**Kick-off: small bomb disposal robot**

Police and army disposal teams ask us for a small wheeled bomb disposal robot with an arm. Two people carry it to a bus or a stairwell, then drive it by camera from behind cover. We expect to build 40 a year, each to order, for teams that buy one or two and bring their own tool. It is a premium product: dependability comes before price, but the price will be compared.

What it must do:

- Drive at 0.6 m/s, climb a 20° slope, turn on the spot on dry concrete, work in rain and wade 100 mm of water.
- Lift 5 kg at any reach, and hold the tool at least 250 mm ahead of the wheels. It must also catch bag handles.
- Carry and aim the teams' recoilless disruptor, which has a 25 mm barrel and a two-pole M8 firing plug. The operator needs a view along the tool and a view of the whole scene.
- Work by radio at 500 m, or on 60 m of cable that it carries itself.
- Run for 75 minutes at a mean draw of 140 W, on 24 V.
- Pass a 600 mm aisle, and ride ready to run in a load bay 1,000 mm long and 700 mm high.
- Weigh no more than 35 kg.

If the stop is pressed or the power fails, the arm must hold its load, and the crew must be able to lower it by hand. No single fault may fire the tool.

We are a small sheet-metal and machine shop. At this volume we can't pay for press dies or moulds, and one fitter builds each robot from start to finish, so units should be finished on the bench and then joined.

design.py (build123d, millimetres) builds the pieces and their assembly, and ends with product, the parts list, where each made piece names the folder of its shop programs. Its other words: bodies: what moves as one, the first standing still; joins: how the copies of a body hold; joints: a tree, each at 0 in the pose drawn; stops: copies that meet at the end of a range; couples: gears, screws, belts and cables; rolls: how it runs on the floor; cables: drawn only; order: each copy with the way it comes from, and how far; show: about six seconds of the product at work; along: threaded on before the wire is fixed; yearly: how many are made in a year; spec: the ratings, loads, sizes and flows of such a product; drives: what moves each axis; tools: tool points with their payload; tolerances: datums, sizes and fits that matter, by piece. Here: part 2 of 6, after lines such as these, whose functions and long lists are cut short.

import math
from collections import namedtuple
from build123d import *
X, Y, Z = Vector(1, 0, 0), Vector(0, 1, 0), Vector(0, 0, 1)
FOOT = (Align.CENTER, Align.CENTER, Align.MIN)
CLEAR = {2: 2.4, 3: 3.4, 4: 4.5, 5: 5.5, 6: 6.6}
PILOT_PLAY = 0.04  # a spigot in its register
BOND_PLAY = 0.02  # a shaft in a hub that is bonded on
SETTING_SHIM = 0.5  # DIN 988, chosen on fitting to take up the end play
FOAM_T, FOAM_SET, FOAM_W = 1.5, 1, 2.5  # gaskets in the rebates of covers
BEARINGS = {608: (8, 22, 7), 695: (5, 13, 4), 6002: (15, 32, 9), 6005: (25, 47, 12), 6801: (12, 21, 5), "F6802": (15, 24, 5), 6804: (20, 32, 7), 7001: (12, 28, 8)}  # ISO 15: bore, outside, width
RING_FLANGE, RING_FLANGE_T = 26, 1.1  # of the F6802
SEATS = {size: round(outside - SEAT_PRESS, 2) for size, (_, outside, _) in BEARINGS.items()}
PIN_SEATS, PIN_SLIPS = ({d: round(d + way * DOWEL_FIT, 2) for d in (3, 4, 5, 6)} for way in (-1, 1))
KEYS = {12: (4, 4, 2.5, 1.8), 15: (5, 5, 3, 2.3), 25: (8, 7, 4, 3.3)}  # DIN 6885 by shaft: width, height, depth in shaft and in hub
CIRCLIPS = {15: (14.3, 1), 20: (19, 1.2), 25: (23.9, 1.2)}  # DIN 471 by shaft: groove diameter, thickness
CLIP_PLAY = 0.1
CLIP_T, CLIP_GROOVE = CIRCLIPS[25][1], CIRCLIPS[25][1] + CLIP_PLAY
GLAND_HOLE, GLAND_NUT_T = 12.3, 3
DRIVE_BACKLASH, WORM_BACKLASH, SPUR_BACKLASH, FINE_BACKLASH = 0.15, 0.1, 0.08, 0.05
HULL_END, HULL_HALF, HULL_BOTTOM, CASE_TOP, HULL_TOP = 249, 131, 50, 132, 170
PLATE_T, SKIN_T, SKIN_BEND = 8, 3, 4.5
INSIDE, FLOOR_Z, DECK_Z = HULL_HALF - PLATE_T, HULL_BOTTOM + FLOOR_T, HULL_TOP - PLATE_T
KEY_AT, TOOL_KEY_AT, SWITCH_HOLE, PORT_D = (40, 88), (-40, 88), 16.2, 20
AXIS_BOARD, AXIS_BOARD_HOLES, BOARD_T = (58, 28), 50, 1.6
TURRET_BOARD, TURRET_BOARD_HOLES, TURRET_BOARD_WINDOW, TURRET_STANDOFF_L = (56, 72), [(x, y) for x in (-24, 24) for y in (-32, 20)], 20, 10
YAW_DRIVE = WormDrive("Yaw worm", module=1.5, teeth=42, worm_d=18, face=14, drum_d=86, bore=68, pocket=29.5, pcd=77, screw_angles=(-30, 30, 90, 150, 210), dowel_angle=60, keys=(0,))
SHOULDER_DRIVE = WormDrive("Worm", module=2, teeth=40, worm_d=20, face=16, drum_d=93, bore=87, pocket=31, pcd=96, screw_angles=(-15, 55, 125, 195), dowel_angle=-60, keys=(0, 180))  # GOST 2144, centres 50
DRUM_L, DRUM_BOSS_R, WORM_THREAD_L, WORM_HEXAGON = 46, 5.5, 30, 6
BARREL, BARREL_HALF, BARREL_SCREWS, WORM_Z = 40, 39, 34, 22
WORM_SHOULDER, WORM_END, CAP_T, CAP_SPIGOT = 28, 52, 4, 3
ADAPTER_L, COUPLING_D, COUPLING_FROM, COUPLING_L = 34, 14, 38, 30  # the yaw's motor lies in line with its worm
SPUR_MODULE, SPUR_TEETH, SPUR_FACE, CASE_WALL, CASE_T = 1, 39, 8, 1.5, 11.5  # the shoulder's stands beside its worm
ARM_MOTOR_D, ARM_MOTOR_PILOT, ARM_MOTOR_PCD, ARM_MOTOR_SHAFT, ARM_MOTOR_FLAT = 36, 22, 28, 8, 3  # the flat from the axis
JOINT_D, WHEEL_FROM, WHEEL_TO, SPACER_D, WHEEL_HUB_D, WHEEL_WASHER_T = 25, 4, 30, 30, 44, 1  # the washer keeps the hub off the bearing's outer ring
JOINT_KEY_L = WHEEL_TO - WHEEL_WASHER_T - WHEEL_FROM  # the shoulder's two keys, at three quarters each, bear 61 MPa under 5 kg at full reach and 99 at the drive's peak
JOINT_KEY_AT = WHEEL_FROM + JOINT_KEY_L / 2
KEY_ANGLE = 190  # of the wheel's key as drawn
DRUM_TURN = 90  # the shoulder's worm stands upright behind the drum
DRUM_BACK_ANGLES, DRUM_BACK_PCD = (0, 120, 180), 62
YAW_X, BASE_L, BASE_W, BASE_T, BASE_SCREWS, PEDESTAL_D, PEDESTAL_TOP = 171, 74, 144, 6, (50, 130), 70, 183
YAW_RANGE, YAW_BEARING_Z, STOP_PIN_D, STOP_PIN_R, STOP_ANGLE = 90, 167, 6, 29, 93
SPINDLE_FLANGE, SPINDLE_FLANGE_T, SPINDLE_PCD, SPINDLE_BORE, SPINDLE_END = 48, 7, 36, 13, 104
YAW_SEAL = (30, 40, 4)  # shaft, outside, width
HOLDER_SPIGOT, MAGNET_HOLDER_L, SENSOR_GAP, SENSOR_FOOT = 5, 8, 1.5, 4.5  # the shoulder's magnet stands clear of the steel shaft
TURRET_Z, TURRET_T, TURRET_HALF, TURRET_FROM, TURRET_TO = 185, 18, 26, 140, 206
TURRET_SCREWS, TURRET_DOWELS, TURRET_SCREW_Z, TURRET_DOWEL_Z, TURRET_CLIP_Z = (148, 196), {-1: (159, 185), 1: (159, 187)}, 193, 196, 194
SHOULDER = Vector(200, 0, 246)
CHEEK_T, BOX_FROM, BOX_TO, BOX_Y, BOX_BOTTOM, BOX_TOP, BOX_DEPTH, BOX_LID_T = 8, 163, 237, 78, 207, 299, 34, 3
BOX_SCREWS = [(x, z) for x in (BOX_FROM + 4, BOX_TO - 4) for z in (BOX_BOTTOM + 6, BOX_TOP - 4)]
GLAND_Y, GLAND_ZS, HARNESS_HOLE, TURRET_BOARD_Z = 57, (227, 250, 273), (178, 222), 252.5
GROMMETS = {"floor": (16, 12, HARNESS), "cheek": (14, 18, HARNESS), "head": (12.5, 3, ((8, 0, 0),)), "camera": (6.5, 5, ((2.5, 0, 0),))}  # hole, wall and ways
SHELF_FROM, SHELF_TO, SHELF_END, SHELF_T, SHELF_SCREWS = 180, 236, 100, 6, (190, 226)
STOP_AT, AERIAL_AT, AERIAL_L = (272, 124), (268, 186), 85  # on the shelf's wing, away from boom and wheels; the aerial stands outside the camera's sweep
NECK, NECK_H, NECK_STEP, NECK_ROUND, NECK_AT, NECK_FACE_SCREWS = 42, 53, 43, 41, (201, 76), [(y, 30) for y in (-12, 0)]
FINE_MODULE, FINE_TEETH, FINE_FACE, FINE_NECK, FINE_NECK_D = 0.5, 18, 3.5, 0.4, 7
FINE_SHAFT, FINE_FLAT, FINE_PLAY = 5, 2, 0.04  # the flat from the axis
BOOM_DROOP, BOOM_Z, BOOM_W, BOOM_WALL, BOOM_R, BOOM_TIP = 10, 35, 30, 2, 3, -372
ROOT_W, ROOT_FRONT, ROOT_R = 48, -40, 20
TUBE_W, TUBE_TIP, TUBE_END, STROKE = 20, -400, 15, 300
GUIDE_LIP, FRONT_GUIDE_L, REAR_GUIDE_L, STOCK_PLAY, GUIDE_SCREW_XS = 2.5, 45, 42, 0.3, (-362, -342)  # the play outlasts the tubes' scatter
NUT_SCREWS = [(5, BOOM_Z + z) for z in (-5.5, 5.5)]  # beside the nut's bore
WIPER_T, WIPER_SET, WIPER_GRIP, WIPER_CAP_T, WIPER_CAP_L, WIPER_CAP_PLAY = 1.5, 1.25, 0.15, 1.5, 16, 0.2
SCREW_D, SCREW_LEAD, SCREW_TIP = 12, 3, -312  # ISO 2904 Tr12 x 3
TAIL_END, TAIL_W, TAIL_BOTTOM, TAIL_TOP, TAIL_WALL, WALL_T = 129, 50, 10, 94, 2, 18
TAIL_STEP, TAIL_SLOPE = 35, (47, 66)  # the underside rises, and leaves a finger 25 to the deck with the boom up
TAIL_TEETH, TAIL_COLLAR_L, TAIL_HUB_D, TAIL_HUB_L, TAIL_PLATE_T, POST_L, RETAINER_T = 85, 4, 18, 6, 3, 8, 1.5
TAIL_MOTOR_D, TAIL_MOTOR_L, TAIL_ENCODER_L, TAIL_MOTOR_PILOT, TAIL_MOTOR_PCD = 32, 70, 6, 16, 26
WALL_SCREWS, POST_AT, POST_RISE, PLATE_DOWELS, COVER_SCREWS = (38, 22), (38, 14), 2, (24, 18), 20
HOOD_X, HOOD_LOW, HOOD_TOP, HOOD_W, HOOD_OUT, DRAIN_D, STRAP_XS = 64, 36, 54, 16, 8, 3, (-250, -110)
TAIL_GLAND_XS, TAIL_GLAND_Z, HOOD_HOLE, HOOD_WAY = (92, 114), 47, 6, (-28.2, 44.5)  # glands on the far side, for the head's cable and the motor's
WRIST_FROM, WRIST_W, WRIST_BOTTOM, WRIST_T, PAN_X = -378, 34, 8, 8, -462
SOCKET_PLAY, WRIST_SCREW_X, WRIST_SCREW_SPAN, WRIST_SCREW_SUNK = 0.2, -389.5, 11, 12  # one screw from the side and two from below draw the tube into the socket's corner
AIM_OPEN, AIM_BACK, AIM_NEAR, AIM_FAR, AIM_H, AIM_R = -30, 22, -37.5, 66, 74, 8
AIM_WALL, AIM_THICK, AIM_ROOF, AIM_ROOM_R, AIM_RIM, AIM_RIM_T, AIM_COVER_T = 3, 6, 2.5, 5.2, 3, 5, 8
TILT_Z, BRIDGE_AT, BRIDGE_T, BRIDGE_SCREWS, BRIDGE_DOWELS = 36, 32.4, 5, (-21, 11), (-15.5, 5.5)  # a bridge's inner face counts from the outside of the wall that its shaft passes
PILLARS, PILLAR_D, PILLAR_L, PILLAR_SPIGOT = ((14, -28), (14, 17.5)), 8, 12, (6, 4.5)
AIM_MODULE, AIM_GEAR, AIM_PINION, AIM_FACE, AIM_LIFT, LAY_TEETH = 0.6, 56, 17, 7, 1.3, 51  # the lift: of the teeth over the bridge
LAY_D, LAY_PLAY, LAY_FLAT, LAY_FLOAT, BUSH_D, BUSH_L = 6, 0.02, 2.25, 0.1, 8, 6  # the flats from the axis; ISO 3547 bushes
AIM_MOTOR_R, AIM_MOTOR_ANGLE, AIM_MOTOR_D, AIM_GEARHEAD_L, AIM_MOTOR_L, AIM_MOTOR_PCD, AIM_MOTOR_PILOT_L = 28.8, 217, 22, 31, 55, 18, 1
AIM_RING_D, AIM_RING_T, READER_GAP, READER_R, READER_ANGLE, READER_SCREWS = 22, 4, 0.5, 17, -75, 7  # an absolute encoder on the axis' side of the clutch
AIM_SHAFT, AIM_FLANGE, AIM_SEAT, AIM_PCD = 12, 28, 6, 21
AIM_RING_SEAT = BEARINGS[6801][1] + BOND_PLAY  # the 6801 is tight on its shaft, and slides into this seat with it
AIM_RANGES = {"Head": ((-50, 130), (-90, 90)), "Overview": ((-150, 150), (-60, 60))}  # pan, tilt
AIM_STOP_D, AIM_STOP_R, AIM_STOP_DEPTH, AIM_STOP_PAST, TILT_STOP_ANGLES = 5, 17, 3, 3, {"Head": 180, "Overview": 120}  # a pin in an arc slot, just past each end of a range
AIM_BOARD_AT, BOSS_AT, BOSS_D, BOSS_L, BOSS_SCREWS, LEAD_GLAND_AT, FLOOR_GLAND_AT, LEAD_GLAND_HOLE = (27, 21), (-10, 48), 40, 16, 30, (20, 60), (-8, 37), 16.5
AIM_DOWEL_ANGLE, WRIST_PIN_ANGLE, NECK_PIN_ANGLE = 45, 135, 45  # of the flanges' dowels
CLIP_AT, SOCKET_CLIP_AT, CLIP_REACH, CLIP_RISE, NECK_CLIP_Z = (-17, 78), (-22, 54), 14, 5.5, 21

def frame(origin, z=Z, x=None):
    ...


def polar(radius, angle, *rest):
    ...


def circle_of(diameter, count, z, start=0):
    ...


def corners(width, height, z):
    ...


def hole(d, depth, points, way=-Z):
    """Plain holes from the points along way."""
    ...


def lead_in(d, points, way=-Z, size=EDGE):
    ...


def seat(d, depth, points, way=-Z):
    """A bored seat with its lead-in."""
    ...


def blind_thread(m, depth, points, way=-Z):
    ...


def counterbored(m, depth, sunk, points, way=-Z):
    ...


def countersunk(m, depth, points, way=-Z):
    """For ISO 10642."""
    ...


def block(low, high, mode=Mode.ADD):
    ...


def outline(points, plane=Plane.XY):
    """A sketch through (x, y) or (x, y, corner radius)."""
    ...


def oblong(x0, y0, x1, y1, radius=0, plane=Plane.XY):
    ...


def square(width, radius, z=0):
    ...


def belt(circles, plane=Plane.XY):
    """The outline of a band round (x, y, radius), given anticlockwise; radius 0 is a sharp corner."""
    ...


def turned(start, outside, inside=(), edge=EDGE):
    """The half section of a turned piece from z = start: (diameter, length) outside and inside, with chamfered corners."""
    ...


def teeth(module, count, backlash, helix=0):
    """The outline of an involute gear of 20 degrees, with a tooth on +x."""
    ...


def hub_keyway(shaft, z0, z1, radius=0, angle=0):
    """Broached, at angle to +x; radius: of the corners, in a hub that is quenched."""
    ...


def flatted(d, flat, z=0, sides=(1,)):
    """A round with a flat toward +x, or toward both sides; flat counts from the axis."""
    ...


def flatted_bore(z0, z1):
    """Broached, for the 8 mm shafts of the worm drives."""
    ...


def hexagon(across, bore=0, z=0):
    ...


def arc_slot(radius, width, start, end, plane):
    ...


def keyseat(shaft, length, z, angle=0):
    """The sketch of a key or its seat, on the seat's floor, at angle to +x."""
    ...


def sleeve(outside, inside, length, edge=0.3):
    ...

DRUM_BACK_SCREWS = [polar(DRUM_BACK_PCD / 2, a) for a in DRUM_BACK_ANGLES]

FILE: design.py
BRACKET_SCREWS = [polar(DRUM_BACK_PCD / 2, a + DRUM_TURN) for a in DRUM_BACK_ANGLES]


def centres(gearing):
    return (gearing.worm_d + gearing.module * gearing.teeth) / 2


def drum_screws(gearing, turn=0):
    return [polar(gearing.pcd / 2, angle + turn) for angle in gearing.screw_angles]


def drum_dowel(gearing, turn=0):
    return polar(gearing.pcd / 2, gearing.dowel_angle + turn)


def worm_housing(gearing):
    radius, worm_y = gearing.drum_d / 2, -centres(gearing)
    bottom, shoulder = worm_y - BARREL / 2, -math.sqrt(radius ** 2 - BARREL_HALF ** 2)
    with BuildPart() as part:
        with BuildSketch() as plan:
            with BuildLine():
                Polyline((-BARREL_HALF, shoulder), (-BARREL_HALF, bottom), (BARREL_HALF, bottom), (BARREL_HALF, shoulder))
                ThreePointArc((BARREL_HALF, shoulder), (0, radius), (-BARREL_HALF, shoulder))
            make_face()
            if gearing.pcd > gearing.drum_d:  # a thin drum has bosses for its screws
                with Locations(*drum_screws(gearing)):
                    Circle(DRUM_BOSS_R)
            fillet([corner for corner in plan.vertices() if abs(math.hypot(corner.X, corner.Y) - radius) < 0.01], 6.5)
        extrude(amount=DRUM_L)
        seat(gearing.bore, gearing.pocket, [(0, 0, 0)], Z)
        seat(SEATS[6005], WHEEL_TO + BEARINGS[6005][2] - gearing.pocket, [(0, 0, gearing.pocket)], Z)
        hole(BEARINGS[6005][1] - 5, DRUM_L, [(0, 0, DRUM_L)])
        counterbored(4, DRUM_L, 4, [(*p, DRUM_L) for p in drum_screws(gearing)])
        hole(PIN_SLIPS[3], 7.5, [(*drum_dowel(gearing), 0)], Z)
        blind_thread(5, 9, [(*p, DRUM_L) for p in DRUM_BACK_SCREWS])
        for side in (-1, 1):
            seat(SEATS[7001], BARREL_HALF, [(side * BARREL_HALF, worm_y, WORM_Z)], -side * X)
            blind_thread(3, 7, [(side * BARREL_HALF, worm_y + y, WORM_Z + z) for y, z, _ in corners(BARREL_SCREWS, BARREL_SCREWS, 0)], -side * X)
    return part.part


def make_worm_housing():
    return worm_housing(SHOULDER_DRIVE)


def make_yaw_worm_housing():
    return worm_housing(YAW_DRIVE)


def barrel_spigot(length):
    """It enters the worm's bore and bears on the outer ring alone."""
    revolve(turned(-length, [(SEATS[7001] - PILOT_PLAY, length)], edge=0), Axis.Z)
    hole(24, 2, [(0, 0, -length)], Z)


def make_worm_cap():
    with BuildPart() as part:
        extrude(square(BARREL, 2), CAP_T)
        barrel_spigot(CAP_SPIGOT - SETTING_SHIM)
        hole(CLEAR[3], CAP_T, corners(BARREL_SCREWS, BARREL_SCREWS, CAP_T))
        hole(12, CAP_T + CAP_SPIGOT, [(0, 0, CAP_T)])  # a key passes here to wind the joint without power
    return part.part


def make_screw_plug():
    with BuildPart() as part:
        revolve(turned(-5, [(12, 5), (16, 2.5)]), Axis.Z)
        extrude(hexagon(WORM_HEXAGON, z=2.5), -4, mode=Mode.SUBTRACT)
    return part.part


ADAPTER_WALL = 7  # under the heads of the motor's screws


def make_motor_adapter():
    with BuildPart() as part:
        extrude(square(BARREL, 2), ADAPTER_L)
        barrel_spigot(CAP_SPIGOT)
        hole(CLEAR[3], ADAPTER_L, corners(BARREL_SCREWS, BARREL_SCREWS, ADAPTER_L))
        hole(COUPLING_D + 4, ADAPTER_L + CAP_SPIGOT, [(0, 0, ADAPTER_L)])
        seat(ARM_MOTOR_PILOT, 3, [(0, 0, ADAPTER_L)])
        counterbored(3, ADAPTER_L + CAP_SPIGOT, ADAPTER_L + CAP_SPIGOT - ADAPTER_WALL, circle_of(ARM_MOTOR_PCD, 4, -CAP_SPIGOT), Z)
    return part.part


SPUR_CENTRES, SPUR_ROOM = SPUR_MODULE * SPUR_TEETH, SPUR_MODULE * (SPUR_TEETH + 2) + 1
CASE_END_SCREWS = [(SPUR_CENTRES + BARREL_SCREWS / 2, y / 2) for y in (-BARREL_SCREWS, BARREL_SCREWS)]
CASE_MOTOR_SCREWS = [(SPUR_CENTRES + x, y, z) for x, y, z in circle_of(ARM_MOTOR_PCD, 4, CAP_T, 45)]


def gear_case():
    half = SPUR_ROOM / 2 + CASE_WALL
    return oblong(-half, -half, SPUR_CENTRES + half, half, 8)


def make_gear_plate():
    with BuildPart() as part:  # on the worm's bore; x runs toward the motor
        extrude(gear_case(), CAP_T)
        barrel_spigot(CAP_SPIGOT)
        with Locations((SPUR_CENTRES, 0, -CAP_SPIGOT)):
            Cylinder(ARM_MOTOR_D / 2, CAP_SPIGOT, align=FOOT)
        hole(10, CAP_T + CAP_SPIGOT, [(0, 0, CAP_T)])
        seat(ARM_MOTOR_PILOT, CAP_T + CAP_SPIGOT, [(SPUR_CENTRES, 0, -CAP_SPIGOT)], Z)
        countersunk(3, CAP_T + CAP_SPIGOT, CASE_MOTOR_SCREWS)
        hole(CLEAR[3], CAP_T, corners(BARREL_SCREWS, BARREL_SCREWS, CAP_T))
        hole(3, CAP_T, [(*p, CAP_T) for p in CASE_END_SCREWS])
    return part.part


def make_gear_cover():
    with BuildPart() as part:
        extrude(gear_case(), CASE_T)
        hole(SPUR_ROOM, SPUR_FACE + 1.5, [(x, 0, 0) for x in (0, SPUR_CENTRES)], Z)
        countersunk(3, CASE_T, corners(BARREL_SCREWS, BARREL_SCREWS, CASE_T) + [(*p, CASE_T) for p in CASE_END_SCREWS])
    return part.part


def make_shoulder_gear():
    with BuildPart() as part:
        extrude(teeth(SPUR_MODULE, SPUR_TEETH, SPUR_BACKLASH), SPUR_FACE)
        flatted_bore(0, SPUR_FACE)
    return part.part


WORM_JOURNAL, WORM_START = BEARINGS[7001][0], -WORM_SHOULDER - BEARINGS[7001][2]
FLANK = math.tan(math.radians(20))


def worm(gearing):
    """ZA, single start, right hand; the supplier machines its ends."""
    module, neck = gearing.module, (14, WORM_SHOULDER - WORM_THREAD_L / 2)
    lead, root, depth = math.pi * module, gearing.worm_d / 2 - 1.25 * module, 2.25 * module + 0.3
    narrow = (lead / 2 + WORM_BACKLASH) / 2 - 1.25 * module * FLANK
    groove = outline([(root, -narrow), (root + depth, -narrow - depth * FLANK), (root + depth, narrow + depth * FLANK), (root, narrow)], Plane.XZ)
    turn, turns = Solid.sweep(groove.face(), Wire([Edge.make_helix(lead, lead, root)]), is_frenet=True), math.ceil(WORM_THREAD_L / 2 / lead + 0.5)
    journal = (WORM_JOURNAL, BEARINGS[7001][2])
    with BuildPart() as part:
        revolve(turned(WORM_START, [journal, neck, (gearing.worm_d + 2 * module, WORM_THREAD_L), neck, journal, (ARM_MOTOR_SHAFT - BOND_PLAY, WORM_END + WORM_START)], edge=0.3), Axis.Z)
        for k in range(-turns, turns):
            add(Pos(0, 0, k * lead) * turn, mode=Mode.SUBTRACT)
        block((ARM_MOTOR_FLAT, -6, COUPLING_FROM), (10, 6, WORM_END), Mode.SUBTRACT)
        extrude(hexagon(WORM_HEXAGON, z=WORM_START), WORM_HEXAGON, mode=Mode.SUBTRACT)
    return part.part


def throated_gap(gearing, outside):
    """The room that a hob of the worm's form cuts between two teeth, about +x and z = 0."""
    module, apart = gearing.module, centres(gearing)
    pitch, hob = module * gearing.teeth / 2, gearing.worm_d / 2 + 1.25 * module

    def flank(radius, z, side):
        swept = []
        for k in range(-200, 201):
            roll = k / 400
            reach = apart - radius * math.cos(roll)
            r = math.hypot(reach, z)
            if r < hob + 1e-6:
                half = (math.pi * module / 2 + WORM_BACKLASH) / 2 + (gearing.worm_d / 2 - r) * FLANK
                swept.append(side * (pitch * roll - radius * math.sin(roll) + module / 2 * math.atan2(z, reach)) + half)
        return Vector(polar(radius, side * math.degrees(max(swept) / pitch), z))
    sections = []
    for z in ((gearing.face / 2 + 0.2) * k / 3 for k in range(-3, 4)):
        root = apart - math.sqrt(hob ** 2 - z ** 2)
        left, right = ([flank(root + (outside + 0.3 - root) * k / 4, z, side) for k in range(5)] for side in (-1, 1))
        sections.append(Wire([Edge.make_spline(left), Edge.make_line(left[-1], right[-1]), Edge.make_spline(right[::-1]), Edge.make_line(right[0], left[0])]))
    return Solid.make_loft(sections)


def worm_wheel(gearing):
    """Throated, so that it meets its worm along a line; a tooth and a keyway point along +x."""
    outside, low, high = gearing.module * (gearing.teeth + 2) / 2 + 0.5, WORM_Z - gearing.face / 2, WORM_Z + gearing.face / 2
    rim, gap = outside - 5 * gearing.module, Pos(0, 0, WORM_Z) * throated_gap(gearing, outside)
    hub, end = WHEEL_HUB_D / 2, WHEEL_FROM + JOINT_KEY_L
    with BuildPart() as part:
        with BuildSketch(Plane.XZ):
            add(outline([(0, WHEEL_FROM), (hub, WHEEL_FROM), (hub, low + 3), (rim, low + 3), (rim, low), (outside, low), (outside, high), (rim, high), (rim, high - 3), (hub, high - 3), (hub, end), (0, end)]))
            with Locations((centres(gearing), WORM_Z)):
                Circle(gearing.worm_d / 2 - gearing.module, mode=Mode.SUBTRACT)
        revolve(axis=Axis.Z)
        add([gap.rotate(Axis.Z, 360 * (k + 0.5) / gearing.teeth, transform=True) for k in range(gearing.teeth)], mode=Mode.SUBTRACT)
        seat(JOINT_D, JOINT_KEY_L, [(0, 0, WHEEL_FROM)], Z)
        for angle in gearing.keys:
            hub_keyway(JOINT_D, WHEEL_FROM, end, angle=angle)
    return part.part


def make_coupling():
    with BuildPart() as part:
        revolve(turned(COUPLING_FROM, [(COUPLING_D, COUPLING_L)], edge=0.3), Axis.Z)
        flatted_bore(COUPLING_FROM, COUPLING_FROM + COUPLING_L)
    return part.part


def arm_motor(length):
    with BuildPart() as part:  # gearhead, motor, brake and encoder; the shaft points to -z
        revolve(turned(-2.5, [(ARM_MOTOR_PILOT - PILOT_PLAY, 2.5), (ARM_MOTOR_D, 40), (ARM_MOTOR_D - 2, 2), (ARM_MOTOR_D, length - 54), (32, 12)]), Axis.Z)
        hole(3, 7, circle_of(ARM_MOTOR_PCD, 4, 0), Z)
        hole(ARM_MOTOR_SHAFT + 0.1, 12.5, [(0, 0, -2.5)], Z)
    return part.part


def flatted_shaft(d, inside, out, flat, flat_at):
    """A gear motor's shaft, from its face toward -z."""
    with BuildPart() as part:
        revolve(turned(-out, [(d - BOND_PLAY, out + inside)], edge=0.3), Axis.Z)
        block((flat_at, -d, -out), (d, d, flat - out), Mode.SUBTRACT)
    return part.part


def arm_motor_shaft(out):
    return flatted_shaft(ARM_MOTOR_SHAFT, 10, out, out - 5, ARM_MOTOR_FLAT)


# ---- Base and turret

def make_base_plate():
    rise, spigot = PEDESTAL_TOP - HULL_TOP, PLATE_T + 3
    swing = STOP_ANGLE - math.degrees(0.5 / STOP_PIN_R)  # the slot is 1 wider than the stop pin
    with BuildPart() as part:
        extrude(oblong(-BASE_L / 2, -BASE_W / 2, BASE_L / 2, BASE_W / 2, 10), BASE_T)
        Cylinder(PEDESTAL_D / 2, rise, align=FOOT)
        with Locations((0, 0, -spigot)):
            Cylinder((YAW_DRIVE.bore - PILOT_PLAY) / 2, spigot, align=FOOT)
        seat(SEATS[6005], spigot + YAW_BEARING_Z + BEARINGS[6005][2] - HULL_TOP, [(0, 0, -spigot)], Z)
        seat(YAW_SEAL[1], rise, [(0, 0, rise)])
        with BuildSketch(Plane.XY.offset(rise)):  # the yaw's end stops, with a drain
            SlotArc(Edge.make_three_point_arc(*(polar(STOP_PIN_R, angle) for angle in (-swing, 0, swing))), STOP_PIN_D + 1)
            with Locations((PEDESTAL_D / 2, 0)):
                Rectangle(10, 5)
        extrude(amount=-4, mode=Mode.SUBTRACT)
        hole(CLEAR[4], 2, [(*p, 0) for p in drum_screws(YAW_DRIVE)], Z)  # room for the housing screws' tips
        hole(CLEAR[6], BASE_T, corners(*BASE_SCREWS, BASE_T))
    return part.part


def joint_groove(shaft=JOINT_D):
    groove, thickness = CIRCLIPS[shaft]
    return (groove, thickness + CLIP_PLAY)


def make_spindle():
    clip = DECK_Z - WHEEL_TO - BEARINGS[6005][2]
    neck = YAW_BEARING_Z + BEARINGS[6005][2]
    top = TURRET_Z - 1 + SPINDLE_FLANGE_T
    with BuildPart() as part:
        revolve(turned(SPINDLE_END, [(JOINT_D, clip - CLIP_GROOVE - SPINDLE_END), joint_groove(), (JOINT_D, neck - clip), (YAW_SEAL[0], TURRET_Z - 1 - neck), (SPINDLE_FLANGE - PILOT_PLAY, SPINDLE_FLANGE_T)],
                       [(SPINDLE_BORE, top - SPINDLE_END)]), Axis.Z)
        hole(5, SPINDLE_FLANGE_T, circle_of(SPINDLE_PCD, 6, top, KEY_ANGLE - 180))
        extrude(keyseat(JOINT_D, JOINT_KEY_L, DECK_Z - JOINT_KEY_AT), JOINT_D, mode=Mode.SUBTRACT)
    return part.part


def make_yaw_spacer():
    return sleeve(SPACER_D, JOINT_D + 0.1, YAW_BEARING_Z - DECK_Z + WHEEL_FROM - SETTING_SHIM)


def make_shoulder_spacer():
    return sleeve(SPACER_D, JOINT_D + 0.1, TURRET_HALF + CHEEK_T + WHEEL_FROM - ROOT_W / 2 - SETTING_SHIM)


def make_cheek_spacer():
    return sleeve(SPACER_D, JOINT_D + 0.1, TURRET_HALF + 2 - ROOT_W / 2)


def make_encoder_ring():
    return sleeve(36, JOINT_D + 0.05, 8)


def make_encoder_reader():
    with BuildPart() as part:
        block((-12, -8, 0), (-5.5, 8, 11))
        extrude(oblong(-12, -8, 7, 8, 2), 4)
        hole(CLEAR[5], 4, [(0, 0, 4)])
    return part.part


def make_turret_floor():
    with BuildPart() as part:
        extrude(oblong(TURRET_FROM - YAW_X, -TURRET_HALF, TURRET_TO - YAW_X, TURRET_HALF, 3), TURRET_T)
        seat(SPINDLE_FLANGE, SPINDLE_FLANGE_T - 1, [(0, 0, 0)], Z)
        seat(GROMMETS["floor"][0], TURRET_T, [(0, 0, TURRET_T)])
        hole(PIN_SEATS[STOP_PIN_D], TURRET_T, [(STOP_PIN_R, 0, 0)], Z)  # for the stop pin
        blind_thread(3, 6, [(TURRET_FROM - YAW_X, 0, TURRET_CLIP_Z - TURRET_Z)], X)
        counterbored(5, TURRET_T, 6, circle_of(SPINDLE_PCD, 6, TURRET_T))
        for side in (-1, 1):
            blind_thread(6, 13, [(x - YAW_X, side * TURRET_HALF, TURRET_SCREW_Z - TURRET_Z) for x in TURRET_SCREWS], -side * Y)
            hole(PIN_SEATS[4], 6, [(x - YAW_X, side * TURRET_HALF, TURRET_DOWEL_Z - TURRET_Z) for x in TURRET_DOWELS[side]], -side * Y)
    return part.part


def about_shoulder(x, z, *rest):
    return (x - SHOULDER.X, z - SHOULDER.Z, *rest)


def make_near_cheek():
    screws, pin, drum = drum_screws(SHOULDER_DRIVE, DRUM_TURN), drum_dowel(SHOULDER_DRIVE, DRUM_TURN), (0, 0, SHOULDER_DRIVE.drum_d / 2)
    with BuildPart() as part:  # z runs outward from its inner face
        extrude(belt([about_shoulder(TURRET_FROM + 4, TURRET_Z + 4, 4), about_shoulder(TURRET_TO + 8, TURRET_Z + 4, 4), drum, (*pin, DRUM_BOSS_R), (*screws[0], DRUM_BOSS_R), drum, (*screws[1], DRUM_BOSS_R)]), CHEEK_T)
        Cylinder((SHOULDER_DRIVE.bore - PILOT_PLAY) / 2, CHEEK_T + 3, align=FOOT)
        seat(40, CHEEK_T + 3, [(0, 0, CHEEK_T + 3)])  # for the lip seal
        hole(4, CHEEK_T, [(*p, CHEEK_T) for p in screws])
        hole(PIN_SEATS[3], CHEEK_T, [(*pin, CHEEK_T)])
        counterbored(6, CHEEK_T, 3.5, [about_shoulder(x, TURRET_SCREW_Z, CHEEK_T) for x in TURRET_SCREWS])
        hole(PIN_SLIPS[4], CHEEK_T, [about_shoulder(x, TURRET_DOWEL_Z, CHEEK_T) for x in TURRET_DOWELS[-1]])
    return part.part


def box_room(grown, plane=Plane.XY):
    return oblong(*about_shoulder(BOX_FROM + 7 - grown, BOX_BOTTOM + 7 - grown), *about_shoulder(BOX_TO - 7 + grown, BOX_TOP - 8 + grown), 6.5 + grown, plane)


def make_junction_gasket():
    with BuildPart() as part:
        extrude(box_room(FOAM_W), FOAM_T)
        extrude(box_room(0), FOAM_T, mode=Mode.SUBTRACT)
    return part.part


def make_far_cheek():
    """With the turret's junction box. Its axes are the robot's, its origin the shoulder."""
    def face(y):
        return Plane((0, y, 0), x_dir=X, z_dir=-Y)

    def on(x, y, z):
        return Vector(x, y, z) - SHOULDER
    foot = TURRET_HALF + CHEEK_T
    with BuildPart() as part:
        extrude(outline([about_shoulder(*p) for p in [(TURRET_FROM, TURRET_Z, 4), (TURRET_TO + 3, TURRET_Z, 4), (BOX_TO, BOX_BOTTOM, 4), (BOX_TO, BOX_TOP, 4), (BOX_FROM, BOX_TOP, 4), (BOX_FROM, BOX_BOTTOM + 20, 10), (TURRET_FROM, BOX_BOTTOM - 3, 4)]], face(TURRET_HALF)), CHEEK_T, Y)
        extrude(oblong(*about_shoulder(BOX_FROM, BOX_BOTTOM + 2), *about_shoulder(BOX_TO, BOX_TOP), 4, face(foot)), BOX_Y - foot, Y)
        extrude(box_room(0, face(BOX_Y)), BOX_DEPTH, -Y, mode=Mode.SUBTRACT)
        extrude(box_room(FOAM_W, face(BOX_Y)), FOAM_SET, -Y, mode=Mode.SUBTRACT)
        seat(SEATS[6005], SHAFT_FAR - TURRET_HALF, [(0, TURRET_HALF, 0)], Y)
        hole(BEARINGS[6005][1] - 5, BOX_Y - TURRET_HALF, [(0, TURRET_HALF, 0)], Y)
        hole(*GROMMETS["cheek"][:2], [on(HARNESS_HOLE[0], TURRET_HALF, HARNESS_HOLE[1])], Y)
        counterbored(6, CHEEK_T, 3.5, [on(x, foot, TURRET_SCREW_Z) for x in TURRET_SCREWS], -Y)
        hole(PIN_SLIPS[4], 6.5, [on(x, TURRET_HALF, TURRET_DOWEL_Z) for x in TURRET_DOWELS[1]], Y)
        blind_thread(3, 8, [on(x, BOX_Y, z) for x, z in BOX_SCREWS], -Y)
        blind_thread(4, 9, [on(x, foot, BOX_TOP) for x in SHELF_SCREWS])
        for x, way in ((BOX_FROM, X), (BOX_TO, -X)):
            hole(12, 7, [on(x, GLAND_Y, z) for z in GLAND_ZS], way)
    return part.part


SENSOR_SCREWS = [(-14, 0), (14, 0)]
TURRET_POSTS = [(x, y + TURRET_BOARD_Z - SHOULDER.Z) for x, y in TURRET_BOARD_HOLES]


def make_junction_lid():
    with BuildPart() as part:  # z runs inward from its outer face
        extrude(oblong(*about_shoulder(BOX_FROM, BOX_BOTTOM + 2), *about_shoulder(BOX_TO, BOX_TOP), 4), BOX_LID_T)
        hole(CLEAR[3], BOX_LID_T, [about_shoulder(x, z, BOX_LID_T) for x, z in BOX_SCREWS] + [(*p, BOX_LID_T) for p in SENSOR_SCREWS])
        hole(4.2, BOX_LID_T, [(*p, BOX_LID_T) for p in TURRET_POSTS])
    return part.part


def make_angle_sensor():
    with BuildPart() as part:
        Cylinder(9, BOX_Y - SHAFT_END - MAGNET_HOLDER_L - SENSOR_GAP, align=FOOT)
        extrude(oblong(-18, -6, 18, 6, 5), SENSOR_FOOT)
        hole(3, SENSOR_FOOT, [(*p, SENSOR_FOOT) for p in SENSOR_SCREWS])
    return part.part


DRUM_AT = TURRET_HALF + CHEEK_T  # the shoulder housing's open face, toward the viewer
SHAFT_FAR = TURRET_HALF + 2 + BEARINGS[6005][2]
SHAFT_NEAR, SHAFT_END = DRUM_AT + WHEEL_TO + BEARINGS[6005][2], SHAFT_FAR + 3.5


def make_magnet_holder():
    with BuildPart() as part:
        revolve(turned(-HOLDER_SPIGOT, [(6.1 - 2 * BOND_PLAY, HOLDER_SPIGOT), (10, MAGNET_HOLDER_L)], edge=0.3), Axis.Z)
        hole(6.1, 3, [(0, 0, MAGNET_HOLDER_L)])
    return part.part


def make_shoulder_shaft():
    end = SHAFT_END - SHAFT_FAR - CLIP_GROOVE
    with BuildPart() as part:
        revolve(turned(-SHAFT_END, [(JOINT_D, end), joint_groove(), (JOINT_D, SHAFT_FAR + SHAFT_NEAR), joint_groove(), (JOINT_D, end)]), Axis.Z)
        for angle in SHOULDER_DRIVE.keys:
            extrude(keyseat(JOINT_D, JOINT_KEY_L, DRUM_AT + JOINT_KEY_AT, angle), JOINT_D, mode=Mode.SUBTRACT)
        extrude(keyseat(JOINT_D, 40, 0), JOINT_D, mode=Mode.SUBTRACT)
        hole(6.1, HOLDER_SPIGOT + 0.5, [(0, 0, -SHAFT_END)], Z)  # for the magnet's holder
    return part.part


NECK_SCREWS = [(-14, 12), (14, 12)]


def make_camera_shelf():
    (stop_x, stop_y), (aerial_x, aerial_y) = STOP_AT, AERIAL_AT
    wing = [(SHELF_TO, SHELF_END - 10, 10), (stop_x + 17, stop_y - 14, 10), (aerial_x + 12, aerial_y + 12, 10), (aerial_x - 12, aerial_y + 12, 10), (SHELF_TO - 2, stop_y + 6, 20), (NECK_AT[0], SHELF_END, 20)]
    with BuildPart() as part:
        extrude(outline([(SHELF_FROM, TURRET_HALF + 1, 4), (SHELF_TO, TURRET_HALF + 1, 4), *wing, (SHELF_FROM, SHELF_END, 4)]), SHELF_T)
        countersunk(4, SHELF_T, [(x, TURRET_HALF + CHEEK_T, SHELF_T) for x in SHELF_SCREWS])
        hole(CLEAR[4], SHELF_T, [(NECK_AT[0] + x, NECK_AT[1] + y, SHELF_T) for x, y in NECK_SCREWS])
        hole(SWITCH_HOLE, SHELF_T, [(*STOP_AT, SHELF_T)])
        hole(GLAND_HOLE, SHELF_T, [(*AERIAL_AT, SHELF_T)])
    return part.part


def make_camera_neck():
    with BuildPart() as part:
        extrude(square(NECK, 6), NECK_STEP)
        Cylinder(NECK_ROUND / 2, NECK_H, align=FOOT)
        hole(AIM_FLANGE, NECK_H - 25, [(0, 0, 0)], Z)
        hole(CLEAR[3], NECK_H, circle_of(AIM_PCD, 4, NECK_H))
        seat(AIM_SHAFT, 3, [(0, 0, NECK_H)])
        hole(PIN_SLIPS[4], 6.5, [polar(AIM_PCD / 2, NECK_PIN_ANGLE, NECK_H)])
        blind_thread(4, 9, [(*p, 0) for p in NECK_SCREWS], Z)
        hole(PIN_SEATS[AIM_STOP_D], 8.5, [(AIM_STOP_R, 0, NECK_H)])
        blind_thread(3, 6, [(-NECK / 2, 11, NECK_CLIP_Z)], X)
        blind_thread(3, 6, [(-NECK / 2, *p) for p in NECK_FACE_SCREWS], X)
    return part.part


def make_antenna():
    with BuildPart() as part:  # its lead is moulded into the base
        revolve(turned(-11, [(12, 11), (16, 8), (8, AERIAL_L - 8)], [(3, 5), (0, AERIAL_L + 6)]), Axis.Z)
    return part.part

# ---- Boom and telescope

def along_boom(x):
    return Plane((x, 0, BOOM_Z), x_dir=Y, z_dir=X)


def box_section(width, radius, x, shift=0):
    """shift: off the boom's axis, up and away from the near side."""
    return oblong(shift - width / 2, shift - width / 2, shift + width / 2, shift + width / 2, radius, along_boom(x))


BOOM_BORE, TUBE_BORE = BOOM_W - 2 * BOOM_WALL, TUBE_W - 2 * BOOM_WALL
WALL_DOWELS = [(side * WALL_SCREWS[0] / 2, BOOM_Z) for side in (-1, 1)]
WALL_HOLES = [(y, BOOM_Z + z) for y, z, _ in corners(*WALL_SCREWS, 0)]
TAIL_MOTOR_Z = BOOM_Z + FINE_MODULE * (TAIL_TEETH + FINE_TEETH) / 2
POSTS = [(y, POST_RISE + z) for y, z, _ in corners(*POST_AT, 0)]  # from the motor's axis, as are the plate's dowels
PLATE_PINS = [(side * PLATE_DOWELS[0] / 2, PLATE_DOWELS[1]) for side in (-1, 1)]
WALL_BACK = ROOT_R + WALL_T
TAIL_MOTOR_X = WALL_BACK + POST_L + TAIL_PLATE_T
SCREW_BEARINGS = [WALL_BACK - k * BEARINGS[608][2] for k in (2, 1)]
WRIST_SCREW_XS = [WRIST_SCREW_X + s / 2 for s in (-WRIST_SCREW_SPAN, WRIST_SCREW_SPAN)]


def make_boom_tube():
    with BuildPart() as part:
        extrude(box_section(BOOM_W, BOOM_R, BOOM_TIP), ROOT_R - BOOM_TIP)
        extrude(box_section(BOOM_BORE, BOOM_R - BOOM_WALL, BOOM_TIP), ROOT_R - BOOM_TIP, mode=Mode.SUBTRACT)
        hole(3, BOOM_W, [(x, BOOM_W / 2, BOOM_Z) for x in GUIDE_SCREW_XS], -Y)
    return part.part


def make_boom_root():
    top = BOOM_Z + BOOM_W / 2
    with BuildPart() as part:
        extrude(belt([(0, 0, ROOT_R), (ROOT_R, top, 0), (ROOT_FRONT, top, 0), (ROOT_FRONT + 4, 14, 4)], Plane.XZ), ROOT_W / 2, both=True)
        block((ROOT_FRONT, -BOOM_W / 2, BOOM_Z - BOOM_W / 2), (ROOT_R, BOOM_W / 2, top), Mode.SUBTRACT)
        seat(JOINT_D, ROOT_W, [(0, -ROOT_W / 2, 0)], Y)
        width, _, _, depth = KEYS[JOINT_D]
        block((0, -ROOT_W / 2, -width / 2), (-JOINT_D / 2 - depth, ROOT_W / 2, width / 2), Mode.SUBTRACT)
        blind_thread(3, 9, [(ROOT_R, *p) for p in WALL_HOLES], -X)
        hole(PIN_SEATS[3], 7.5, [(ROOT_R, *p) for p in WALL_DOWELS], -X)
    return part.part


def make_inner_tube():
    with BuildPart() as part:
        extrude(box_section(TUBE_W, BOOM_R, TUBE_TIP), TUBE_END - TUBE_TIP)
        extrude(box_section(TUBE_BORE, BOOM_R - BOOM_WALL, TUBE_TIP), TUBE_END - TUBE_TIP, mode=Mode.SUBTRACT)
        hole(3.2, TUBE_W, [(x, TUBE_W / 2, z) for x, z in NUT_SCREWS], -Y)
        hole(CLEAR[4], TUBE_W / 2, [(WRIST_SCREW_X, -TUBE_W / 2, BOOM_Z)], Y)
        hole(CLEAR[4], TUBE_W / 2, [(x, 0, BOOM_Z - TUBE_W / 2) for x in WRIST_SCREW_XS], Z)
    return part.part


def make_tube_plug():
    with BuildPart() as part:  # it lies on the tube's lower and near walls, and clamps them to the socket's
        extrude(box_section(TUBE_BORE - STOCK_PLAY, 2, TUBE_TIP, -STOCK_PLAY / 2), WRIST_FROM - TUBE_TIP)
        hole(4, TUBE_W, [(WRIST_SCREW_X, -TUBE_W / 2, BOOM_Z)], Y)
        hole(4, TUBE_W, [(x, 0, BOOM_Z - TUBE_W / 2) for x in WRIST_SCREW_XS], Z)
    return part.part


def make_front_guide():
    with BuildPart() as part:
        extrude(box_section(BOOM_W, BOOM_R, BOOM_TIP), -GUIDE_LIP)
        extrude(box_section(BOOM_BORE - STOCK_PLAY, 2, BOOM_TIP), FRONT_GUIDE_L)
        extrude(box_section(TUBE_W + STOCK_PLAY, BOOM_R, BOOM_TIP - GUIDE_LIP), FRONT_GUIDE_L + GUIDE_LIP, mode=Mode.SUBTRACT)
        hole(3.1, BOOM_W, [(x, BOOM_W / 2, BOOM_Z) for x in GUIDE_SCREW_XS], -Y)
    return part.part


def make_rear_guide():
    half = (BOOM_BORE - STOCK_PLAY) / 2
    with BuildPart() as part:
        extrude(box_section(2 * half, 2, TUBE_END), -REAR_GUIDE_L)
        extrude(box_section(TUBE_W + STOCK_PLAY, BOOM_R, TUBE_END), -REAR_GUIDE_L, mode=Mode.SUBTRACT)
        for side in (-1, 1):
            hole(5.8, half, [(x, side * half, z) for x, z in NUT_SCREWS], -side * Y)  # the heads of the nut's screws peg it
    return part.part


WIPER_AT = BOOM_TIP - GUIDE_LIP


def make_wiper():
    with BuildPart() as part:
        extrude(square(BOOM_W, BOOM_R), WIPER_T)
        extrude(square(TUBE_W - 2 * WIPER_GRIP, BOOM_R - WIPER_GRIP), WIPER_T, mode=Mode.SUBTRACT)
    return part.part


def make_wiper_cap():
    inside, face = BOOM_W + 2 * WIPER_CAP_PLAY, WIPER_AT - WIPER_SET
    with BuildPart() as part:
        extrude(box_section(inside + 2 * WIPER_CAP_T, BOOM_R + WIPER_CAP_T, face - WIPER_CAP_T), BOOM_TIP + WIPER_CAP_L - face + WIPER_CAP_T)
        extrude(box_section(inside, BOOM_R, face), 2 * WIPER_CAP_L, mode=Mode.SUBTRACT)
        extrude(box_section(TUBE_W + 2, BOOM_R + 1, face), -WIPER_CAP_T, mode=Mode.SUBTRACT)
        hole(CLEAR[3], 2 * BOOM_W, [(GUIDE_SCREW_XS[0], BOOM_W, BOOM_Z)], -Y)
    return part.part


def make_lead_nut():
    with BuildPart() as part:  # squared and tapped by the screw's supplier
        extrude(box_section(BOOM_BORE - 1, 3, TUBE_END), ROOT_R - TUBE_END)
        extrude(box_section(TUBE_BORE - STOCK_PLAY, 2, TUBE_END), -24)
        hole(SCREW_D, 30, [(ROOT_R, 0, BOOM_Z)], -X)
        hole(3, TUBE_W, [(x, TUBE_W / 2, z) for x, z in NUT_SCREWS], -Y)
    return part.part


GEAR_STEPS = [(12, TAIL_COLLAR_L), (FINE_MODULE * (TAIL_TEETH + 2), FINE_FACE), (TAIL_HUB_D, TAIL_HUB_L)]
GEAR_L = sum(length for _, length in GEAR_STEPS)


def make_lead_screw():
    with BuildPart() as part:  # its ends are machined by the supplier
        revolve(turned(SCREW_TIP - 8, [(8, 8), (SCREW_D, SCREW_BEARINGS[0] - SCREW_TIP), (8, WALL_BACK - SCREW_BEARINGS[0] + GEAR_L + 5.5)], edge=0.3), Axis.Z)
        block((3.5, -4, WALL_BACK + GEAR_L - TAIL_HUB_L), (5, 4, WALL_BACK + GEAR_L - 1), Mode.SUBTRACT)
    return part.part


def make_screw_steady():
    return sleeve(TUBE_BORE - 0.4, 8.05, 8)


def make_tail_gear():
    with BuildPart() as part:
        extrude(Plane.XY.offset(TAIL_COLLAR_L) * teeth(FINE_MODULE, TAIL_TEETH, FINE_BACKLASH), FINE_FACE)
        revolve(turned(0, [GEAR_STEPS[0], (24, FINE_FACE), GEAR_STEPS[2]], edge=0), Axis.Z)
        seat(8, GEAR_L, [(0, 0, GEAR_L)])
        hole(4, TAIL_HUB_D / 2, [(TAIL_HUB_D / 2, 0, GEAR_L - TAIL_HUB_L / 2)], -X)
    return part.part


def make_motor_pinion():
    with BuildPart() as part:  # its neck lies toward the motor
        extrude(teeth(FINE_MODULE, FINE_TEETH, FINE_BACKLASH), FINE_FACE)
        revolve(turned(-FINE_NECK, [(FINE_NECK_D, FINE_NECK)], edge=0), Axis.Z)
        extrude(flatted(FINE_SHAFT + FINE_PLAY, FINE_FLAT + FINE_PLAY / 2, -FINE_NECK), FINE_NECK + FINE_FACE, mode=Mode.SUBTRACT)
    return part.part


def tail_section(inset, x):
    return oblong(inset - TAIL_W / 2, TAIL_BOTTOM + inset, TAIL_W / 2 - inset, TAIL_TOP - inset, 4 - inset, Plane.YZ.offset(x))


COVER_SCREW_X, WALL_INSET = ROOT_R + WALL_T / 2, TAIL_WALL + 0.2


def make_drive_wall():
    with BuildPart() as part:
        extrude(tail_section(WALL_INSET, ROOT_R), WALL_T)
        seat(SEATS[608], WALL_BACK - SCREW_BEARINGS[0], [(WALL_BACK, 0, BOOM_Z)], -X)
        hole(BEARINGS[608][1] - 3, WALL_T, [(WALL_BACK, 0, BOOM_Z)], -X)
        hole(CLEAR[3], WALL_T, [(WALL_BACK, *p) for p in WALL_HOLES], -X)
        hole(PIN_SLIPS[3], 7.5, [(ROOT_R, *p) for p in WALL_DOWELS], X)
        blind_thread(3, 7, [(WALL_BACK, y, TAIL_MOTOR_Z + z) for y, z in POSTS], -X)
        hole(PIN_SEATS[3], 10.5, [(WALL_BACK, y, TAIL_MOTOR_Z + z) for y, z in PLATE_PINS], -X)
        for z, way in ((TAIL_BOTTOM + WALL_INSET, Z), (TAIL_TOP - WALL_INSET, -Z)):
            blind_thread(3, 7, [(COVER_SCREW_X, y / 2, z) for y in (-COVER_SCREWS, COVER_SCREWS)], way)
    return part.part


def make_bearing_retainer():
    with BuildPart() as part:
        extrude(oblong(-22.5, -15, 22.5, 15, 2), RETAINER_T)
        hole(BEARINGS[608][1] - 3, RETAINER_T, [(0, 0, RETAINER_T)])
        hole(CLEAR[3], RETAINER_T, corners(*WALL_SCREWS, RETAINER_T))
    return part.part


def make_tail_motor_plate():
    with BuildPart() as part:
        extrude(oblong(-22.5, -15.5, 22.5, PLATE_DOWELS[1] + 4, 3), TAIL_PLATE_T)
        hole(TAIL_MOTOR_PILOT, TAIL_PLATE_T, [(0, 0, 0)], Z)
        hole(CLEAR[3], TAIL_PLATE_T, [(*p, TAIL_PLATE_T) for p in POSTS])
        hole(PIN_SLIPS[3], TAIL_PLATE_T, [(*p, TAIL_PLATE_T) for p in PLATE_PINS])
        countersunk(3, TAIL_PLATE_T, circle_of(TAIL_MOTOR_PCD, 4, 0, 45), Z)
    return part.part


def make_tail_motor():
    with BuildPart() as part:  # motor and encoder
        revolve(turned(-2, [(TAIL_MOTOR_PILOT - PILOT_PLAY, 2), (TAIL_MOTOR_D, TAIL_MOTOR_L), (22, TAIL_ENCODER_L)]), Axis.Z)
        hole(FINE_SHAFT + 0.1, 12, [(0, 0, -2)], Z)
        hole(3, 6, circle_of(TAIL_MOTOR_PCD, 4, 0, 45), Z)
    return part.part


def make_tail_motor_shaft():
    return flatted_shaft(FINE_SHAFT, 10, TAIL_MOTOR_X - WALL_BACK - TAIL_COLLAR_L, FINE_FACE + FINE_NECK, FINE_FLAT)


def make_post():
    return sleeve(6, 3.2, POST_L, 0)


def under_tail(inset):
    """The side view of what is cut from the tail box's underside, grown by inset."""
    start, end = TAIL_SLOPE
    lead = inset * math.tan(math.atan2(TAIL_STEP - TAIL_BOTTOM, end - start) / 2)
    return outline([(start - lead, 0), (start - lead, TAIL_BOTTOM + inset), (end - lead, TAIL_STEP + inset), (TAIL_END + 1, TAIL_STEP + inset), (TAIL_END + 1, 0)], Plane.XZ)


def make_tail_cover():
    wall, half = -TAIL_W / 2, HOOD_W / 2
    with BuildPart(mode=Mode.PRIVATE) as room:
        extrude(tail_section(TAIL_WALL, ROOT_R), TAIL_END - ROOT_R - TAIL_WALL)
        extrude(under_tail(TAIL_WALL), TAIL_W, both=True, mode=Mode.SUBTRACT)
    with BuildPart() as part:
        extrude(tail_section(0, ROOT_R), TAIL_END - ROOT_R)
        fillet(part.edges().group_by(Axis.X)[-1], 3)
        extrude(under_tail(0), TAIL_W, both=True, mode=Mode.SUBTRACT)
        add(room.part, mode=Mode.SUBTRACT)
        extrude(outline([(HOOD_X - half, HOOD_LOW), (HOOD_X + half, HOOD_LOW), (HOOD_X + half, HOOD_TOP, 6), (HOOD_X - half, HOOD_TOP, 6)], Plane.XZ.offset(-wall)), HOOD_OUT, -Y)  # a hood over the head cable's way
        block((HOOD_X - half + TAIL_WALL, wall + 3, HOOD_LOW + 3), (HOOD_X + half - TAIL_WALL, wall - HOOD_OUT + TAIL_WALL, HOOD_TOP - 4), Mode.SUBTRACT)
        hole(HOOD_HOLE, half, [(HOOD_X, *HOOD_WAY)], -X)  # the cable leaves along the boom, bedded in sealant
        hole(GLAND_HOLE, TAIL_WALL, [(x, -wall, TAIL_GLAND_Z) for x in TAIL_GLAND_XS], -Y)
        hole(DRAIN_D, 2 * TAIL_WALL, [(WALL_BACK + DRAIN_D, 12, TAIL_BOTTOM), (TAIL_END - TAIL_WALL - DRAIN_D, 0, TAIL_STEP)], Z)  # drains
        hole(CLEAR[3], TAIL_TOP, [(COVER_SCREW_X, y / 2, TAIL_TOP) for y in (-COVER_SCREWS, COVER_SCREWS)])
    return part.part


def make_cable_strap():
    with BuildPart() as part:
        extrude(box_section(BOOM_W + 3, BOOM_R + 1.5, -3), 6)
        block((-4, -BOOM_W / 2 - 5, BOOM_Z - 4), (4, -BOOM_W / 2, BOOM_Z + 4))
        extrude(box_section(BOOM_W, BOOM_R, -4), 8, mode=Mode.SUBTRACT)
    return part.part


def make_wrist_bracket():
    socket, deck, half = TUBE_TIP - 2, WRIST_BOTTOM + WRIST_T, WRIST_W / 2
    with BuildPart() as part:
        extrude(belt([(WRIST_FROM - 2, 2 - half, 2), (WRIST_FROM - 2, half - 2, 2), (PAN_X, 0, half)], Plane.XY.offset(WRIST_BOTTOM)), WRIST_T)
        extrude(oblong(socket, -half, WRIST_FROM, half, 2, Plane.XY.offset(deck)), BOOM_Z + BOOM_W / 2 - deck)
        extrude(box_section(TUBE_W + SOCKET_PLAY, BOOM_R - 0.4, WRIST_FROM, SOCKET_PLAY / 2), TUBE_TIP - WRIST_FROM, mode=Mode.SUBTRACT)
        hole(CLEAR[4], half, [(WRIST_SCREW_X, -half, BOOM_Z)], Y)
        counterbored(4, BOOM_Z - WRIST_BOTTOM, WRIST_SCREW_SUNK, [(x, 0, WRIST_BOTTOM) for x in WRIST_SCREW_XS], Z)
        seat(AIM_SHAFT, WRIST_T, [(PAN_X, 0, deck)])
        hole(CLEAR[3], WRIST_T, [(PAN_X + x, y, z) for x, y, z in circle_of(AIM_PCD, 4, deck)])
        hole(PIN_SLIPS[4], WRIST_T, [Vector(PAN_X, 0, deck) + polar(AIM_PCD / 2, WRIST_PIN_ANGLE)])
        hole(PIN_SEATS[AIM_STOP_D], WRIST_T, [(PAN_X + AIM_STOP_R, 0, deck)])
    return part.part


# ---- Aiming boxes; hand is 1 for the head's, -1 for the overview camera's

AIM_CORNERS = [(y, z) for y in (AIM_NEAR + 1, AIM_FAR - 1) for z in (1, AIM_H - 1)]
BRIDGE_FOOT = AIM_BACK - AIM_WALL
BRIDGE_HOLES, BRIDGE_PINS = ([(s, BRIDGE_AT - BRIDGE_T / 2) for s in spots] + [(AIM_FAR - BRIDGE_AT + BRIDGE_T / 2, TILT_Z - s) for s in spots] for spots in (BRIDGE_SCREWS, BRIDGE_DOWELS))
BOSS_HOLES = [(BOSS_AT[0] + s / 2, BOSS_AT[1]) for s in (-BOSS_SCREWS, BOSS_SCREWS)]
AIM_BOARD_HOLES = [(AIM_BOARD_AT[0] + s / 2, AIM_BOARD_AT[1]) for s in (-AXIS_BOARD_HOLES, AXIS_BOARD_HOLES)]
AIM_BOARD_X = AIM_OPEN - 2


def aim_rim(x):
    return oblong(AIM_NEAR - AIM_RIM, -AIM_RIM, AIM_FAR + AIM_RIM, AIM_H + AIM_RIM, 4, Plane.YZ.offset(x))


def aim_room(x):
    return oblong(AIM_NEAR + AIM_ROOF, AIM_ROOF, AIM_FAR - AIM_ROOF, AIM_H - AIM_ROOF, AIM_ROOM_R, Plane.YZ.offset(x))


def aim_rebate(x):
    inset = AIM_ROOF - FOAM_W
    return oblong(AIM_NEAR + inset, inset, AIM_FAR - inset, AIM_H - inset, 9.5, Plane.YZ.offset(x))


def aim_pocket(x):
    """Floor and far wall are thick for their bearings; two corners are relieved for the lay gears."""
    corner = AIM_ROOF + AIM_ROOM_R
    with BuildSketch(mode=Mode.PRIVATE) as sketch:
        add(oblong(AIM_NEAR + AIM_ROOF, AIM_THICK, AIM_FAR - AIM_THICK, AIM_H - AIM_ROOF, AIM_ROOM_R))
        add(oblong(AIM_NEAR + AIM_ROOF, AIM_ROOF, AIM_NEAR + 2 * corner - 2, AIM_H / 2, AIM_ROOM_R))
        add(oblong(AIM_FAR / 2, AIM_H - 2 * corner + 2, AIM_FAR - AIM_ROOF, AIM_H - AIM_ROOF, AIM_ROOM_R))
    return Plane.YZ.offset(x) * sketch.sketch


def make_aiming_gasket():
    with BuildPart() as part:
        extrude(aim_rebate(0), FOAM_T)
        extrude(aim_room(0), FOAM_T, mode=Mode.SUBTRACT)
    return part.part


def aiming_shell(hand):
    _, bearing, width = BEARINGS[6801]
    with BuildPart() as part:
        extrude(oblong(AIM_NEAR, 0, AIM_FAR, AIM_H, AIM_R, Plane.YZ.offset(AIM_OPEN)), AIM_BACK - AIM_OPEN)
        fillet(part.edges().group_by(Axis.X)[-1], 3)
        extrude(aim_rim(AIM_OPEN), AIM_RIM_T)
        extrude(aim_pocket(AIM_OPEN), BRIDGE_FOOT - AIM_OPEN, mode=Mode.SUBTRACT)
        hole(3, AIM_RIM_T, [(AIM_OPEN, *p) for p in AIM_CORNERS], X)
        for mouth, way in (((0, 0, 0), Z), ((0, AIM_FAR, TILT_Z), -Y)):
            seat(AIM_RING_SEAT, width, [mouth], way)
            hole(bearing - 2.5, AIM_THICK, [mouth], way)
        countersunk(3, AIM_WALL, [(AIM_BACK, *p) for p in BRIDGE_HOLES], -X)
        hole(PIN_SEATS[3], AIM_WALL, [(AIM_BACK, *p) for p in BRIDGE_PINS], -X)
        if hand > 0:
            hole(*GROMMETS["head"][:2], [(AIM_BACK, *BOSS_AT)], -X)
            hole(3, AIM_WALL, [(AIM_BACK, *p) for p in BOSS_HOLES], -X)
            hole(LEAD_GLAND_HOLE, AIM_WALL, [(AIM_BACK, *LEAD_GLAND_AT)], -X)
        else:
            hole(LEAD_GLAND_HOLE, AIM_THICK, [(*FLOOR_GLAND_AT, 0)], Z)
            mirror(about=Plane.YZ, mode=Mode.REPLACE)
    return part.part


def aiming_housing(hand, name):
    stops = zip(AIM_RANGES[name], (0, TILT_STOP_ANGLES[name]), (Plane.XY, Plane((0, AIM_FAR, TILT_Z), x_dir=X, z_dir=-Y)))
    with BuildPart() as part:
        add(aiming_shell(hand))
        for (low, high), pin, plane in stops:
            extrude(arc_slot(AIM_STOP_R, AIM_STOP_D + 0.6, pin - high - AIM_STOP_PAST, pin - low + AIM_STOP_PAST, plane), AIM_STOP_DEPTH, plane.z_dir, mode=Mode.SUBTRACT)
    return part.part


def aiming_cover(hand):
    outside = AIM_OPEN - AIM_COVER_T
    with BuildPart() as part:
        extrude(aim_rim(outside), AIM_COVER_T)
        fillet(part.edges().group_by(Axis.X)[0], 2)
        extrude(aim_room(AIM_OPEN), 3 - AIM_COVER_T, mode=Mode.SUBTRACT)
        extrude(aim_rebate(AIM_OPEN), -FOAM_SET, mode=Mode.SUBTRACT)
        with Locations(*[frame((outside + 3, *p), X) for p in AIM_BOARD_HOLES]):
            Cylinder(3.2, AIM_BOARD_X - outside - 3, align=FOOT)
        hole(3, AIM_COVER_T, [(outside, *p) for p in AIM_BOARD_HOLES], X)
        hole(CLEAR[3], AIM_COVER_T, [(outside, *p) for p in AIM_CORNERS], X)
        if hand < 0:
            mirror(about=Plane.YZ, mode=Mode.REPLACE)
    return part.part


def make_head_housing():
    return aiming_housing(1, "Head")


def make_overview_housing():
    return aiming_housing(-1, "Overview")


def make_head_cover():
    return aiming_cover(1)


def make_overview_cover():
    return aiming_cover(-1)


def make_cable_boss():
    with BuildPart() as part:
        revolve(turned(0, [(BOSS_D, BOSS_L)], edge=2), Axis.Z)
        hole(12, BOSS_L, [(0, 0, BOSS_L)])
        counterbored(3, BOSS_L, 7, [(s / 2, 0, BOSS_L) for s in (-BOSS_SCREWS, BOSS_SCREWS)])
    return part.part


AIM_CENTRES, LAY_CENTRES = AIM_MODULE * (AIM_GEAR + AIM_PINION) / 2, FINE_MODULE * (LAY_TEETH + FINE_TEETH) / 2
LAY_ANGLE = AIM_MOTOR_ANGLE + math.degrees(math.acos((AIM_MOTOR_R ** 2 + AIM_CENTRES ** 2 - LAY_CENTRES ** 2) / (2 * AIM_MOTOR_R * AIM_CENTRES)))
AIM_MOTOR_AT, LAY_AT = polar(AIM_MOTOR_R, AIM_MOTOR_ANGLE), polar(AIM_CENTRES, LAY_ANGLE)
MOTOR_TO_LAY = math.degrees(math.atan2(LAY_AT[1] - AIM_MOTOR_AT[1], LAY_AT[0] - AIM_MOTOR_AT[0]))
AIM_MOTOR_SCREWS = [polar(AIM_MOTOR_PCD / 2, angle) for angle in (90, 180, 270)]  # x points to the lay gear, which covers the fourth
READER_HOLES = [(READER_R, s / 2) for s in (-READER_SCREWS, READER_SCREWS)]
MOTOR_PLATE_AT = BRIDGE_T + PILLAR_L  # from the bridge's inner face, as are a cartridge's other sizes
LAY_GEAR_AT = MOTOR_PLATE_AT + BRIDGE_T + FINE_NECK


def cartridge_bores():
    """Bridge and motor plate share them."""
    for d, at in ((BUSH_D, LAY_AT), *((PILLAR_SPIGOT[0], p) for p in PILLARS)):
        hole(d, BRIDGE_T, [(*at, 0)], Z)
        for z, way in ((0, Z), (BRIDGE_T, -Z)):
            lead_in(d, [(*at, z)], way, 0.3)


def make_bridge():
    near, far = ((*p, BRIDGE_FOOT - p[0]) for p in PILLARS)
    with BuildPart() as part:  # holds the inner bearings of clutch and lay shaft; it goes in either way up
        extrude(belt([near, far, (0, 0, RING_FLANGE / 2 + 2.5), (*LAY_AT, BUSH_D / 2 + 2.5)]), BRIDGE_T)
        hole(AIM_MOTOR_D + 1, BRIDGE_T, [(*AIM_MOTOR_AT, BRIDGE_T)])
        for z, way in ((0, Z), (BRIDGE_T, -Z)):
            hole(RING_FLANGE + 0.5, RING_FLANGE_T, [(0, 0, z)], way)
            lead_in(SEATS["F6802"], [Vector(0, 0, z) + way * RING_FLANGE_T], way, 0.2)
        hole(SEATS["F6802"], BRIDGE_T, [(0, 0, BRIDGE_T)])
        cartridge_bores()
        hole(2, BRIDGE_T, [Vector(*p, BRIDGE_T).rotate(Axis.Z, READER_ANGLE) for p in READER_HOLES])
        blind_thread(3, 6, [(BRIDGE_FOOT, s, BRIDGE_T / 2) for s in BRIDGE_SCREWS], -X)
        hole(PIN_SLIPS[3], 6, [(BRIDGE_FOOT, s, BRIDGE_T / 2) for s in BRIDGE_DOWELS], -X)
    return part.part


def make_aiming_motor_plate():
    with BuildPart() as part:  # holds the motor and the outer bearings of its shaft and the lay shaft; it goes in either way up
        extrude(belt([*((*p, BRIDGE_FOOT - p[0] - 0.5) for p in PILLARS), (0, 0, 15), (*AIM_MOTOR_AT, AIM_MOTOR_D / 2 + 0.5)]), BRIDGE_T)
        hole(21, BRIDGE_T, [(0, 0, BRIDGE_T)])  # for the clutch's nut
        seat(SEATS[695], BRIDGE_T, [(*AIM_MOTOR_AT, BRIDGE_T)])
        lead_in(SEATS[695], [(*AIM_MOTOR_AT, 0)], Z)
        cartridge_bores()
        hole(CLEAR[2], BRIDGE_T, [Vector(*AIM_MOTOR_AT, BRIDGE_T) + Vector(p).rotate(Axis.Z, MOTOR_TO_LAY) for p in AIM_MOTOR_SCREWS])
    return part.part


def make_pillar():
    d, length = PILLAR_SPIGOT
    spigot = (d - BOND_PLAY, length)
    with BuildPart() as part:
        revolve(turned(-length, [spigot, (PILLAR_D, PILLAR_L), spigot], edge=0.3), Axis.Z)
        blind_thread(4, 7, [(0, 0, PILLAR_L + length)])
        blind_thread(4, 7, [(0, 0, -length)], Z)
    return part.part


TEETH_AT, LAY_JOURNAL = BRIDGE_T + AIM_LIFT, LAY_D - LAY_PLAY
LAY_COLLARS = (BUSH_L + LAY_FLOAT, MOTOR_PLATE_AT + BRIDGE_T - BUSH_L - LAY_FLOAT)  # between the bushes' ends
